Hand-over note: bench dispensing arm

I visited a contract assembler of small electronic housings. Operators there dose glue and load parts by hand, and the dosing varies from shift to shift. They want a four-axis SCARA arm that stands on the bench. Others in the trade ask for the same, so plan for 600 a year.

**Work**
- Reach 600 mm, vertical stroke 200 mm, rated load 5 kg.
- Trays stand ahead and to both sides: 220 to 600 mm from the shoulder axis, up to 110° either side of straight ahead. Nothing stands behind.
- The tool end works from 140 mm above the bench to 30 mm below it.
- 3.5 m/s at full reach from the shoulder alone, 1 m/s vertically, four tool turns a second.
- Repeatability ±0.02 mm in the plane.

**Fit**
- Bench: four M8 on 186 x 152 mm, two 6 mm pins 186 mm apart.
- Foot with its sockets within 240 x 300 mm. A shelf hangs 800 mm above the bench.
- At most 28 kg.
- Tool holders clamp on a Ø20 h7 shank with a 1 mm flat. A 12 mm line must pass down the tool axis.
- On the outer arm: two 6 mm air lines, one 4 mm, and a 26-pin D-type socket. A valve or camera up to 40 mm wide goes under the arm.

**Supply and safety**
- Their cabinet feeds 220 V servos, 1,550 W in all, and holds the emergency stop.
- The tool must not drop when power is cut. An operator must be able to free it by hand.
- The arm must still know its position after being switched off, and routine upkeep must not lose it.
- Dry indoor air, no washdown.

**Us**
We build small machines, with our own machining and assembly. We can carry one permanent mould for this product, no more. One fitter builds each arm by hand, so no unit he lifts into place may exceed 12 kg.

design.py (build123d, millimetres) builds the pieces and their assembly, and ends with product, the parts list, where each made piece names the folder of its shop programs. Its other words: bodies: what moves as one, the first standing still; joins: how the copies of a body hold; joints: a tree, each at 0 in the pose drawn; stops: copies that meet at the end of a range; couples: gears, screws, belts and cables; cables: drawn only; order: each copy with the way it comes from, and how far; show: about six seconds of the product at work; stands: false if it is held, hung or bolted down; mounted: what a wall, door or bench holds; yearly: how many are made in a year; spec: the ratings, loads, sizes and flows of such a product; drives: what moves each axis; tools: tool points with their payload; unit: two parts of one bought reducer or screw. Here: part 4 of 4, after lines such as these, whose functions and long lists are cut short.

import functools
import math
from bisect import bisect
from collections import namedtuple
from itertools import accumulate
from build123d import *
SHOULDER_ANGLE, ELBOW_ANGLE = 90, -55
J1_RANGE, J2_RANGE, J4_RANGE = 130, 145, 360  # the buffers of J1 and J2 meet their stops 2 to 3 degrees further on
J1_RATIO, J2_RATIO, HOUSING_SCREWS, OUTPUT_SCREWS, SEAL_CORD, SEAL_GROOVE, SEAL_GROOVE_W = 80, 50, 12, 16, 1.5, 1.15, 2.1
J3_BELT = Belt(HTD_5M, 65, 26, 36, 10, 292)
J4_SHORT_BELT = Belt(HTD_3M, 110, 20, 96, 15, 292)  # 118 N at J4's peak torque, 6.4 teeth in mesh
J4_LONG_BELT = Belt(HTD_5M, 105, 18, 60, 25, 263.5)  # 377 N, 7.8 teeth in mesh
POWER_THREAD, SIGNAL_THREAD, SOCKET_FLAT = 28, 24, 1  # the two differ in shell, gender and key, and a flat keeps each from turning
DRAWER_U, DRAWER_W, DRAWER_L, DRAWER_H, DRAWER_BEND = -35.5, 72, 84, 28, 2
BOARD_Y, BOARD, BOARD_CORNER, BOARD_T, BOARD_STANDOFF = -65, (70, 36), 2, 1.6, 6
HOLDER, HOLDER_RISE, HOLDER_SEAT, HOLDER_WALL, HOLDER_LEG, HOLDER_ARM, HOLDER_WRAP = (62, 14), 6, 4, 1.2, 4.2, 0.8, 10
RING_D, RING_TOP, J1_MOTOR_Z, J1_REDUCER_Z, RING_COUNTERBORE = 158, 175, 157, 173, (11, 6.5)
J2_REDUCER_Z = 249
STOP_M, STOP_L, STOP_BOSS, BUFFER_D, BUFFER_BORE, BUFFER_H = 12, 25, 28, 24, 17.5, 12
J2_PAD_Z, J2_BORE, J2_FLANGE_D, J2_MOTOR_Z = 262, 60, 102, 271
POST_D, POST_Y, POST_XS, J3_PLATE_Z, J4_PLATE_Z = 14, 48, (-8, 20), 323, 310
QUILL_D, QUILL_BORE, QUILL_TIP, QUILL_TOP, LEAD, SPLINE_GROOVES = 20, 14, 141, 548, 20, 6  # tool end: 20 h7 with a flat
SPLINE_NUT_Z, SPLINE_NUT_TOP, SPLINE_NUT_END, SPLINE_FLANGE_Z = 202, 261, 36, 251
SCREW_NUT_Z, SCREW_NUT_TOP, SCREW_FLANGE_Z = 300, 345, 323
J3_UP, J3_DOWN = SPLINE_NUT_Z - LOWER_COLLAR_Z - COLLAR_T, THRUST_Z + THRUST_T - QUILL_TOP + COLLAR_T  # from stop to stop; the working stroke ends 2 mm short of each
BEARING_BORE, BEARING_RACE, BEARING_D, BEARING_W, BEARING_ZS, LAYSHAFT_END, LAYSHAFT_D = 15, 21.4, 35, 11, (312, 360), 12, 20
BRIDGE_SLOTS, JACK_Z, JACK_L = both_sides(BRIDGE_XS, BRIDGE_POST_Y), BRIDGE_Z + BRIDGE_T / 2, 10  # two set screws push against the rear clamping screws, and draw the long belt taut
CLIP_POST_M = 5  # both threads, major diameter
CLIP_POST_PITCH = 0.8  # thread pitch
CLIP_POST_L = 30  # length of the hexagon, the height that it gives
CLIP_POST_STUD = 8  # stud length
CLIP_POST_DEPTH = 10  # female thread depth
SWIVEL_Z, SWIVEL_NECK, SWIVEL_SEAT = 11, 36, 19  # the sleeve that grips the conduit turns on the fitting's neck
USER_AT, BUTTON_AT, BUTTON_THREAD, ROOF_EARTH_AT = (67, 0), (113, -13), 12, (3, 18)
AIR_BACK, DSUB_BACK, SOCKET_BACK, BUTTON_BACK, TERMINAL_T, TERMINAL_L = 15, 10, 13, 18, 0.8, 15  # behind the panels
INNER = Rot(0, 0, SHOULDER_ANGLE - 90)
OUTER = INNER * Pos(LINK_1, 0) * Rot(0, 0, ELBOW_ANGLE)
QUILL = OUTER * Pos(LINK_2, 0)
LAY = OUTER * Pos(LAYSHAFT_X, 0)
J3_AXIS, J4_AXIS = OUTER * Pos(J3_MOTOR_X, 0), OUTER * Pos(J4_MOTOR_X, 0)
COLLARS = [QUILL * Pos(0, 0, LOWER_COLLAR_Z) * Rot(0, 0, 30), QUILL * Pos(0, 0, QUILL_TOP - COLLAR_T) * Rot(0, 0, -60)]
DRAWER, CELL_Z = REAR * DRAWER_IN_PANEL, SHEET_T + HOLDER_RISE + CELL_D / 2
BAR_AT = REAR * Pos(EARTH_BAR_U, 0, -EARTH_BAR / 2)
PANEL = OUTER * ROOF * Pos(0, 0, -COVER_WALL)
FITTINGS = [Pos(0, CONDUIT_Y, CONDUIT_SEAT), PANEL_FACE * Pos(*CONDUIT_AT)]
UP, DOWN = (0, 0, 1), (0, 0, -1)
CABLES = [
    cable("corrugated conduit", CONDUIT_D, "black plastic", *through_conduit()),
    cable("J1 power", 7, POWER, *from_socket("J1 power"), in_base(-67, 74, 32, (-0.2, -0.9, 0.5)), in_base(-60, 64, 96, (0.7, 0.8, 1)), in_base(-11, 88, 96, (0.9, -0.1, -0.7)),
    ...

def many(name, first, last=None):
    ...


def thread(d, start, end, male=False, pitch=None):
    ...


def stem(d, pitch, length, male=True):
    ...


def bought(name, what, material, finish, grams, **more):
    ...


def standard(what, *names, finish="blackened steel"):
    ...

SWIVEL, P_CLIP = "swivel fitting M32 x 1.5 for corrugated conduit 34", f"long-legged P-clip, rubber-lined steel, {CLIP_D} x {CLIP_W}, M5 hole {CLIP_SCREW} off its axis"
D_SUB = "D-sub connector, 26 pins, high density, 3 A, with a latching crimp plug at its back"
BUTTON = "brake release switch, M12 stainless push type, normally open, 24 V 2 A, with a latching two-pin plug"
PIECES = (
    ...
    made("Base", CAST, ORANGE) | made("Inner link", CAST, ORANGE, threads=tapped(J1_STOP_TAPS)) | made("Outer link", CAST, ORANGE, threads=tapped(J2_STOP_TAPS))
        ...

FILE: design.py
    | bought("Power socket nut", "panel nut M28 x 1", "brass", "nickel", 12, threads=stem(POWER_THREAD, 1, 5, False))
    | bought("Signal socket nut", "panel nut M24 x 1", "brass", "nickel", 10, threads=stem(SIGNAL_THREAD, 1, 5, False))
    | bought("User socket", D_SUB, "steel and PBT", "nickel", 12) | bought("User plug", D_SUB, "PA6", "white plastic", 2)
    | bought("Jack post", "D-sub jack post M3", "brass", "nickel", 1, threads=stem(3, 0.5, -5))
    | bought("Air fitting 6 mm", "push-in bulkhead union M14, 6 mm tube, 10 bar", "brass", "nickel", 18, threads=stem(14, 1, -AIR_BACK))
    | bought("Release ring 6 mm", "push-in bulkhead union M14, 6 mm tube, 10 bar", "acetal (POM)", "black plastic", 0.5)
    | bought("Air fitting 4 mm", "push-in bulkhead union M12, 4 mm tube, 10 bar", "brass", "nickel", 14, threads=stem(12, 1, -AIR_BACK))
    | bought("Release ring 4 mm", "push-in bulkhead union M12, 4 mm tube, 10 bar", "acetal (POM)", "black plastic", 0.4)
    | bought("Panel nut M14", "panel nut M14 x 1", "brass", "nickel", 3, threads=stem(14, 1, 4, False)) | bought("Panel nut M12", "panel nut M12 x 1", "brass", "nickel", 1.4, threads=stem(12, 1, 3, False))
    | bought("Brake release button", BUTTON, "stainless steel", "stainless steel", 9, threads=stem(BUTTON_THREAD, 1, -BUTTON_BACK)) | bought("Button plug", BUTTON, "PA6", "white plastic", 0.4)
    | bought("Earth terminal", "ring terminal M4", "copper", "tin", 1) | bought("Earth washer", "spring lock washer M4, DIN 127 B, 4.1 x 7.6 x 0.9", "spring steel", "zinc steel", 0.2)
    | bought("Harness clip", P_CLIP, "zinc steel", "zinc steel", 8.1) | bought("Clip liner", P_CLIP, "rubber", "black rubber", 2.1, flexible=True)
    | bought("Clip standoff", "male-female hexagon standoff M5 x 30 + 8, 8 across flats, brass", "brass", "brass", 13.9,
             threads=[thread(CLIP_POST_M, (0, 0, -1.5 * CLIP_POST_PITCH), (0, 0, -CLIP_POST_STUD), True), thread(CLIP_POST_M, (0, 0, CLIP_POST_L), (0, 0, CLIP_POST_L - CLIP_POST_DEPTH))])
    | bought("Cell holder", f"nylon clip holder for four 1/2 AA cells, spring jaws {HOLDER_ARM} thick", "PA6", "black plastic", 4, flexible=True)
    | bought("Encoder battery", "lithium primary cell ER14250, 3.6 V, with lead and two-pin plug", "steel", "#6a3fa0 plastic", 10)
    | standard(f"STANDOFF M3x{BOARD_STANDOFF}", "Board standoff", finish="zinc steel") | standard("CLINCH M4", "Bracket nut", finish="zinc steel")
    | standard("ISO7089 M5", "Housing washer", "Nut housing washer", "Plate washer", "Clip washer", finish="zinc steel") | standard("ISO2338 5x12", "Flange dowel", finish="bright steel")
    | standard("ISO4032 M4", "Tension nut", finish="zinc steel") | standard("ISO4032 M5", "Standoff nut, thread lock", finish="zinc steel") | standard("ISO4017 M4x20", "Tension screw", finish="zinc steel")
    | standard(f"ISO4762 M{STOP_M}x{STOP_L}", "Stop screw, thread lock") | standard("ISO4762 M6x20", "J1 flange screw", "J1 motor screw")
    | standard("ISO4762 M5x20", "Nut housing screw", "Intermediate housing screw") | standard("ISO4762 M5x16", "J2 motor screw", "Plate screw") | standard("ISO4762 M5x12", "Clip screw, thread lock")
    | standard("ISO4762 M4x30", "J1 reducer screw, thread lock") | standard("ISO4762 M4x20", "J1 output screw, thread lock")
    | standard("ISO4762 M4x16", "J2 flange screw", "Adapter screw", "Spline nut screw", "Spline pulley screw, thread lock", "Ball screw nut screw", "Screw pulley screw, thread lock")
    | standard("ISO4762 M4x12", "Shaft end screw, thread lock", "Collar screw, thread lock", "Quill motor screw, thread lock", "Earth bar screw")
    | standard("ISO4762 M3x25", "J2 reducer screw, thread lock") | standard("ISO4762 M3x20", "J2 output screw, thread lock") | standard("ISO4762 M3x10", "Generator screw, thread lock")
    | standard("ISO7380 M4x10", "Bottom screw", "Connector panel screw", "Bracket screw, thread lock", "Earth screw", "Pulley end screw, thread lock")
    | standard("ISO7380 M4x8", "User panel screw", "Cover screw, nylon patch lock") | standard("ISO7380 M4x6", "Panel earth screw", "Drawer screw, nylon patch lock")
    | standard("ISO7380 M3x6", "Board screw", "Holder screw", "Elbow cap screw, thread lock", "Nut cover screw, nylon patch lock")
    | standard("ISO4026 M4x5", "J3 pulley set screw, thread lock", "J4 pulley set screw, thread lock") | standard(f"ISO4026 M4x{JACK_L}", "Housing jack screw, thread lock")
)


def way(frame, x, y, z):
    return [round(v, 5) for v in (frame * Pos(x, y, z)).position - frame.position]


def put(copies, toward=None, travel=40):
    step = {"put": [copies] if isinstance(copies, str) else copies}
    return step | {"from": list(toward), "travel": travel} if toward else step


def group(name, *steps):
    return {"group": name, "steps": list(steps)}


def motor_parts(joint):
    return [f"{joint} motor stator-1", f"{joint} motor rotor-1"]


def reducer_parts(joint):
    return [f"{joint} reducer housing-1", f"{joint} reducer output-1", f"{joint} wave generator-1"]


def set_steps(name):
    return put(f"{name}-1", AHEAD, 25), put(f"{name}-2", LEFT, 25)


def stop_steps(k):
    return put(f"Stop screw, thread lock-{k}", DOWN), put(f"Stop buffer-{k}", DOWN, 20)


def earth_steps(k, toward):
    """The first terminal lies on the thin user panel, and takes a shorter screw than the others."""
    return [put(copy, toward) for copy in (f"Earth terminal-{k}", f"Earth washer-{k}", f"Earth screw-{k - 1}" if k > 1 else "Panel earth screw-1")]


def port_steps(k, out, back):
    """The user socket and the air fittings of the rear panel (1) or the roof panel (2)."""
    return (put(f"User socket-{k}", out), put(many("Jack post", 2 * k - 1, 2 * k), out), put(f"User plug-{k}", back),
            *(put([f"Air fitting 6 mm-{n}", f"Release ring 6 mm-{n}"], out) for n in (2 * k - 1, 2 * k)), put(many("Panel nut M14", 2 * k - 1, 2 * k), back),
            put([f"Air fitting 4 mm-{k}", f"Release ring 4 mm-{k}"], out), put(f"Panel nut M12-{k}", back))


def drive_steps(k, joint):
    """A quill motor is built up on its plate, lowered into its belt, and the plate is screwed down and tensioned."""
    tensioners = [step for n in (2 * k - 1, 2 * k) for step in (group(f"tensioner {n}", put(f"Tension screw-{n}"), put(f"Tension nut-{n}", AHEAD, 25)), put(f"@tensioner {n}", BEHIND, 17))]
    motor = group(f"{joint} motor", put(motor_parts(joint)), put(f"{joint} motor pulley-1", DOWN), *set_steps(f"{joint} pulley set screw, thread lock"))
    return (group(f"{joint} drive", put(f"Motor plate-{k}"), *tensioners, motor, put(f"@{joint} motor", UP, 60), put(many("Quill motor screw, thread lock", 4 * k - 3, 4 * k), UP, 120)),
            put(f"@{joint} drive", UP, 130), put(many("Plate washer", 4 * k - 3, 4 * k), UP), put(many("Plate screw", 4 * k - 3, 4 * k), UP))


def fitting_parts(k):
    return [f"Conduit fitting-{k}", f"Conduit swivel-{k}"]


def clip_steps(k, toward):
    return put([f"Harness clip-{k}", f"Clip liner-{k}"], toward, 20), put(f"Clip washer-{k}", toward, 20), put(f"Clip screw, thread lock-{k}", toward, 20)


def laid_in(belt):
    """A belt is hung on its large pulley before anything covers that; the small pulley is then lowered into the slack loop."""
    return {"put": [belt], "in_place": "threaded"}


AHEAD, BEHIND, LEFT, RIGHT = way(OUTER, 1, 0, 0), way(OUTER, -1, 0, 0), way(OUTER, 0, 1, 0), way(OUTER, 0, -1, 0)
ROOF_UP, ROOF_DOWN, REAR_OUT, REAR_IN, DRAWER_UP = way(PANEL, 0, 0, 1), way(PANEL, 0, 0, -1), (0, 1, 0), (0, -1, 0), way(DRAWER, 0, 0, 1)
ORDER = [
    put("Base-1"), put("Flange dowel-1", UP),
    group("J1 drive", put("J1 motor flange-1"), put("J1 motor O-ring-1", DOWN), group("J1 motor", put(motor_parts("J1")), put("J1 key-1", REAR_OUT, 15)), put("@J1 motor", DOWN, 60), put(many("J1 motor screw", 4), DOWN, 140),
          put("J1 housing O-ring-1", UP), put(reducer_parts("J1"), UP, 60), put(many("J1 reducer screw, thread lock", HOUSING_SCREWS), UP, 50),
          put("Generator washer-1", UP), put(many("Generator screw, thread lock", 3), UP), put("Shaft end screw, thread lock-1", UP)),
    put("@J1 drive", UP, 160), put(many("J1 flange screw", 6), UP), put(fitting_parts(1), UP, 60), put("J1 output O-ring-1", UP),
    group("inner link", put("Inner link-1"), *stop_steps(1), *stop_steps(2)), put("@inner link", UP, 70), put(many("J1 output screw, thread lock", OUTPUT_SCREWS), UP, 50),
    group("shoulder cap", put("Shoulder cap-1"), put("Cap O-ring-1", DOWN, 15)), put("@shoulder cap", UP),
    group("outer link", put("Outer link-1"), *stop_steps(3), *earth_steps(4, UP), *earth_steps(5, UP),
          group("J2 drive", put("J2 motor flange-1"), group("J2 motor", put(motor_parts("J2")), put("J2 key-1", AHEAD, 15)), put("@J2 motor", UP, 50), put(many("J2 motor screw", 4), UP, 130)),
          put("@J2 drive", UP, 110), put(many("J2 flange screw", 4), UP, 130), put("J2 housing O-ring-1", DOWN), put(reducer_parts("J2"), DOWN, 60),
          put(many("J2 reducer screw, thread lock", HOUSING_SCREWS), DOWN, 50), put("Generator washer-2", DOWN), put(many("Generator screw, thread lock", 4, 6), DOWN), put("Shaft end screw, thread lock-2", DOWN),
          group("spline nut", put("Spline nut adapter-1"), put(["Spline nut bearing ring-1", "Spline nut-1"], UP, 60), put(many("Spline nut screw", 6), UP), put("Spline nut pulley-1", UP), put(many("Spline pulley screw, thread lock", 4), UP)),
          put("@spline nut", DOWN, 70), put(many("Adapter screw", 6), DOWN), put("Nut cover-1", DOWN, 50), put(many("Nut cover screw, nylon patch lock", 3), DOWN), laid_in("J4 long belt-1"),
          group("intermediate unit", put("Intermediate housing-1"),
                group("intermediate shaft", put("Intermediate shaft-1"), put(["Bearing inner ring-1", "Bearing outer ring-1"], DOWN, 70), put("Bearing spacer-1", UP, 60),
                      put(["Bearing inner ring-2", "Bearing outer ring-2"], UP), put("Pulley key-1", AHEAD, 15)),
                put("@intermediate shaft", UP, 120), put("Circlip-1", UP), put("Reduction pulley-1", DOWN, 60), put("Intermediate pulley-1", DOWN), put("Pulley washer-1", DOWN), put("Pulley end screw, thread lock-1", DOWN),
                laid_in("J4 short belt-1")),
          put("@intermediate unit", UP, 90), put(many("Housing washer", 4), UP), put(many("Intermediate housing screw", 4), UP), put(many("Housing jack screw, thread lock", 2), BEHIND, 15), *drive_steps(2, "J4"),
          group("screw nut", put("Screw nut housing-1"), put(["Ball screw nut bearing ring-1", "Ball screw nut-1"], UP), put(many("Ball screw nut screw", 6), UP), put("Screw nut pulley-1", DOWN), put(many("Screw pulley screw, thread lock", 4), DOWN),
                put("Quill buffer-1", UP), put("Thrust washer-1", UP), laid_in("J3 belt-1")),
          # Both nuts come on transfer sleeves, which keep their balls in; the quill's grooved upper end pushes them out. The screw nut's housing still lies loose.
          put("@screw nut", UP, 70), put("Quill-1", DOWN, 360), put("Quill collar-1", DOWN, 60), put("Collar screw, thread lock-1", way(COLLARS[0], 0, -1, 0), 30),
          # The quill is run through its stroke, which lines the housing up, and again once that is screwed tight. Only then is the J3 belt tensioned;
          # the quill's tip stands on the bench fixture until the J3 brake holds it.
          put(many("Nut housing washer", 4), UP, 70), put(many("Nut housing screw", 4), UP, 70), *drive_steps(1, "J3"), put("J2 output O-ring-1", DOWN)),
    put("@outer link", UP, 60), put(many("J2 output screw, thread lock", OUTPUT_SCREWS), DOWN, 60), put("Elbow cap-1", DOWN), put(many("Elbow cap screw, thread lock", 4), DOWN),
    group("left bracket", put("Left panel bracket-1"), put(many("Bracket nut", 4), ROOF_DOWN, 8), put("Clip standoff-1", RIGHT), put("Standoff nut, thread lock-1", LEFT)),
    group("right bracket", put("Right panel bracket-1"), put(many("Bracket nut", 5, 8), ROOF_DOWN, 8)),
    put("@left bracket", UP, 160), put("@right bracket", UP, 160), put(many("Bracket screw, thread lock", 4), UP),
    group("user panel", put("User panel-1"), put(fitting_parts(2), ROOF_UP), put("Conduit lock nut-1", ROOF_DOWN),
          *port_steps(2, ROOF_UP, ROOF_DOWN), *earth_steps(1, ROOF_DOWN), put("Brake release button-1", ROOF_UP), put("Panel nut M12-3", ROOF_DOWN), put("Button plug-1", ROOF_DOWN)),
    put("@user panel", ROOF_UP), put(many("User panel screw", 4), ROOF_UP),
    # The harness is pulled up through the conduit from the base's window, plugged in, earthed and clipped at both ends.
    *earth_steps(2, REAR_OUT), *earth_steps(3, REAR_OUT), *clip_steps(1, REAR_OUT), *clip_steps(2, RIGHT),
    group("connector panel", put("Connector panel-1"), put(["Power socket-1", "Signal socket-1"], REAR_OUT), put("Power socket nut-1", REAR_IN), put("Signal socket nut-1", REAR_IN), *port_steps(1, REAR_OUT, REAR_IN),
          put("Earth bar-1", REAR_IN), put(many("Earth washer", 12, 14), REAR_OUT), put(["Panel earth screw-2", *many("Earth bar screw", 2)], REAR_OUT),
          *(step for k in range(6, 12) for step in earth_steps(k, way(BAR_AT, 1, 0, 0)))),
    put("@connector panel", REAR_OUT), put(many("Connector panel screw", 4), REAR_OUT), put("Bottom plate-1", DOWN), put(many("Bottom screw", 4), DOWN),
    group("battery drawer", put("Battery drawer-1"), put(many("Board standoff", 4), way(DRAWER, 0, 0, -1)), put("Battery board-1", DRAWER_UP), put(many("Board screw", 4), DRAWER_UP),
          put("Cell holder-1", DRAWER_UP), put(many("Holder screw", 2), DRAWER_UP), put(many("Encoder battery", 4), DRAWER_UP, 20)),
    put("@battery drawer", REAR_OUT, DRAWER_L + 5), put(many("Drawer screw, nylon patch lock", 2), REAR_OUT),
    # The cover hangs on the conduit by its window before the harness is pulled, and slides up it for service
    put("Cover-1", UP, 280), put(many("Cover screw, nylon patch lock", 4), ROOF_UP),
    # The loose collar slides down the quill while the ring is spread into its groove, and is then pushed up over it.
    put("Quill collar-2", UP), put("Quill snap ring-1", UP, 15), put("Collar screw, thread lock-2", way(COLLARS[1], 0, -1, 0), 30),
]

BODIES = {
    "base": ["Base-1"],
    "J1 rotor": ["J1 motor rotor-1", "J1 key-1", "J1 wave generator-1", "Generator washer-1", "Shaft end screw, thread lock-1", *many("Generator screw, thread lock", 3)],
    "inner link": ["Inner link-1", "J1 reducer output-1", "J1 output O-ring-1", *many("J1 output screw, thread lock", OUTPUT_SCREWS), "Shoulder cap-1", "Cap O-ring-1", *many("Stop screw, thread lock", 2), *many("Stop buffer", 2),
                   "J2 reducer output-1", "J2 output O-ring-1", *many("J2 output screw, thread lock", OUTPUT_SCREWS), "Elbow cap-1", *many("Elbow cap screw, thread lock", 4)],
    "outer link": ["Outer link-1", "Stop screw, thread lock-3", "Stop buffer-3", "J2 reducer housing-1", "J2 housing O-ring-1", *many("J2 reducer screw, thread lock", HOUSING_SCREWS), "J2 motor flange-1", *many("J2 flange screw", 4),
                   "J2 motor stator-1", *many("J2 motor screw", 4), "Spline nut adapter-1", *many("Adapter screw", 6), "Spline nut bearing ring-1", *many("Spline nut screw", 6), "Nut cover-1", *many("Nut cover screw, nylon patch lock", 3),
                   "Screw nut housing-1", *many("Nut housing washer", 4), *many("Nut housing screw", 4), "Ball screw nut bearing ring-1", *many("Ball screw nut screw", 6),
                   "Intermediate housing-1", *many("Housing washer", 4), *many("Intermediate housing screw", 4), *many("Housing jack screw, thread lock", 2),
                   *many("Bearing outer ring", 2), "Bearing spacer-1", "Circlip-1", "J3 belt-1", "J4 short belt-1", "J4 long belt-1",
                   *many("Motor plate", 2), *many("Plate washer", 8), *many("Plate screw", 8), *many("Tension screw", 4), *many("Tension nut", 4), *many("Quill motor screw, thread lock", 8), "J3 motor stator-1", "J4 motor stator-1",
                   "Left panel bracket-1", "Right panel bracket-1", *many("Bracket screw, thread lock", 4), *many("Bracket nut", 8), "User panel-1", *many("User panel screw", 4),
                   "Conduit fitting-2", "Conduit lock nut-1", "User socket-2", "User plug-2", *many("Jack post", 3, 4), *many("Air fitting 6 mm", 3, 4), *many("Release ring 6 mm", 3, 4), *many("Panel nut M14", 3, 4),
                   "Air fitting 4 mm-2", "Release ring 4 mm-2", *many("Panel nut M12", 2, 3), "Brake release button-1", "Button plug-1",
                   "Clip standoff-1", "Standoff nut, thread lock-1", "Harness clip-2", "Clip liner-2", "Clip washer-2", "Clip screw, thread lock-2",
                   *(f"Earth {part}-{k}" for part in ("terminal", "washer") for k in (1, 4, 5)), "Panel earth screw-1", *many("Earth screw", 3, 4), "Cover-1", *many("Cover screw, nylon patch lock", 4)],
    "J2 rotor": ["J2 motor rotor-1", "J2 key-1", "J2 wave generator-1", "Generator washer-2", "Shaft end screw, thread lock-2", *many("Generator screw, thread lock", 4, 6)],
    "spline nut": ["Spline nut-1", "Spline nut pulley-1", *many("Spline pulley screw, thread lock", 4)],
    "quill": ["Quill-1", "Quill snap ring-1", *many("Quill collar", 2), *many("Collar screw, thread lock", 2)],
    "screw nut": ["Ball screw nut-1", "Screw nut pulley-1", *many("Screw pulley screw, thread lock", 4), "Quill buffer-1", "Thrust washer-1"],
    "J3 rotor": ["J3 motor rotor-1", "J3 motor pulley-1", *many("J3 pulley set screw, thread lock", 2)],
    "intermediate shaft": ["Intermediate shaft-1", *many("Bearing inner ring", 2), "Pulley key-1", "Intermediate pulley-1", "Reduction pulley-1", "Pulley washer-1", "Pulley end screw, thread lock-1"],
    "J4 rotor": ["J4 motor rotor-1", "J4 motor pulley-1", *many("J4 pulley set screw, thread lock", 2)],
    "lower swivel": ["Conduit swivel-1"],
    "upper swivel": ["Conduit swivel-2"],
}


def joint(name, on, moves, frame, z, kind="hinge", **more):
    return {"name": name, "type": kind, "on": on, "moves": moves, "at": list((frame * Pos(0, 0, z)).position), "axis": [0, 0, 1], **more}


product = {
    "name": "Four-axis SCARA robot arm, 600 mm reach",
    "yearly": 600,
    "pieces": PIECES,
    "bodies": BODIES,
    "joins": [["Cap O-ring-1", "Inner link-1", "press"], ["Cap O-ring-1", "Shoulder cap-1", "press"], *([f"Stop buffer-{k}", f"Stop screw, thread lock-{k}", "press"] for k in (1, 2, 3)),
              ["Flange dowel-1", "Base-1", "press"], ["Quill buffer-1", "Ball screw nut-1", "glue"], ["Thrust washer-1", "Quill buffer-1", "glue"], ["Quill snap ring-1", "Quill-1", "snap"],
              *([standoff, "Battery drawer-1", "press"] for standoff in many("Board standoff", 4)),
              *([f"Bracket nut-{k}", "Left panel bracket-1" if k <= 4 else "Right panel bracket-1", "press"] for k in range(1, 9)),
              *([bearing, "Intermediate shaft-1", "press"] for bearing in many("Bearing inner ring", 2)), ["Circlip-1", "Intermediate housing-1", "snap"],
              *([collar, "Quill-1", "clamp"] for collar in many("Quill collar", 2)), *([cell, "Cell holder-1", "clamp"] for cell in many("Encoder battery", 4))],
    "joints": [
        joint("J1", "base", "inner link", INNER, J1_REDUCER_Z + 11, range=[-J1_RANGE - SHOULDER_ANGLE, J1_RANGE - SHOULDER_ANGLE]),
        joint("J2", "inner link", "outer link", OUTER, J2_REDUCER_Z - 11, range=[-J2_RANGE - ELBOW_ANGLE, J2_RANGE - ELBOW_ANGLE]),
        joint("J4", "outer link", "spline nut", QUILL, SPLINE_FLANGE_Z, range=[-J4_RANGE, J4_RANGE]),
        joint("J3", "spline nut", "quill", QUILL, SPLINE_FLANGE_Z, "slide", range=[J3_DOWN, J3_UP]),  # 204 between the stops, of which the controller uses 200
        joint("J1 rotor", "base", "J1 rotor", INNER, J1_MOTOR_Z), joint("J2 rotor", "outer link", "J2 rotor", OUTER, J2_MOTOR_Z),
        joint("screw nut", "outer link", "screw nut", QUILL, SCREW_FLANGE_Z), joint("J3 rotor", "outer link", "J3 rotor", J3_AXIS, J3_PLATE_Z),
        joint("intermediate shaft", "outer link", "intermediate shaft", LAY, BEARING_ZS[1]), joint("J4 rotor", "outer link", "J4 rotor", J4_AXIS, J4_PLATE_Z),
        joint("lower swivel", "base", "lower swivel", FITTINGS[0], SWIVEL_Z, slack=True), joint("upper swivel", "outer link", "upper swivel", FITTINGS[1], SWIVEL_Z, slack=True, axis=ROOF_UP),
    ],
    "stops": [{"joint": "J3", "at": J3_UP, "between": ["Quill collar-1", "Spline nut-1"]}, {"joint": "J3", "at": J3_DOWN, "between": ["Quill collar-2", "Thrust washer-1"]}],
    "couples": [
        # The flexsplines are fixed to the motors' side and the circular splines are the outputs, which adds one to each ratio.
        {"follows": "J1 rotor", "drive": "J1", "ratio": J1_RATIO + 1, "between": ["J1 wave generator-1", "J1 reducer output-1"], "unit": True},
        {"follows": "J2 rotor", "drive": "J2", "ratio": -(J2_RATIO + 1), "between": ["J2 wave generator-1", "J2 reducer output-1"], "unit": True},
        {"follows": "screw nut", "drive": "J3", "ratio": -360 / LEAD, "between": ["Ball screw nut-1", "Quill-1"], "unit": True},
        {"follows": "J3 rotor", "drive": "screw nut", "ratio": J3_BELT.large / J3_BELT.small, "between": ["J3 motor pulley-1", "Screw nut pulley-1"], "belt": "J3 belt-1"},
        {"follows": "intermediate shaft", "drive": "J4", "ratio": J4_LONG_BELT.large / J4_LONG_BELT.small, "between": ["Intermediate pulley-1", "Spline nut pulley-1"], "belt": "J4 long belt-1"},
        {"follows": "J4 rotor", "drive": "intermediate shaft", "ratio": J4_SHORT_BELT.large / J4_SHORT_BELT.small, "between": ["J4 motor pulley-1", "Reduction pulley-1"], "belt": "J4 short belt-1"},
    ],
    # J1 and J2 are rated by their reducers, which give less than their motors would.
    "drives": [
        {"joint": "J1", "by": motor_parts("J1"), "rated": 63, "peak": 137, "speed": 375},
        {"joint": "J2", "by": motor_parts("J2"), "rated": 25, "peak": 56, "speed": 600},
        {"joint": "J3", "by": motor_parts("J3"), "rated": 220, "peak": 440, "speed": 1200, "brake": True, "with": "J4"},
        {"joint": "J4", "by": motor_parts("J4"), "rated": 9, "peak": 18, "speed": 1823, "brake": True},
    ],
    "tools": [{"on": "Quill-1", "at": list((QUILL * Pos(0, 0, QUILL_TIP)).position), "payload_kg": 5}],  # rated; 10 kg at most, with slower moves
    "cables": CABLES,
    "order": ORDER,
    "show": [
        {"move": {"J1": -25, "J2": 5, "J3": 10}, "seconds": 0.6}, {"move": {"J3": -115}, "seconds": 0.5},
        {"move": {"J1": -45, "J2": 25, "J4": 90}, "seconds": 0.7}, {"move": {"J3": 10}, "seconds": 0.5},
        {"move": {"J1": -135, "J2": 130, "J4": -180}, "seconds": 1.3}, {"move": {"J3": -115}, "seconds": 0.5},
        {"move": {"J1": -115, "J2": 105, "J4": 180}, "seconds": 0.7}, {"move": {"J3": 0}, "seconds": 0.5},
        {"move": {"J1": 0, "J2": 0, "J4": 0}, "seconds": 1.2},
    ],
    "stands": False,
    "mounted": ["Base-1"],
    "spec": {"grams": 22800, "volts": 220, "watts": 1550},
}
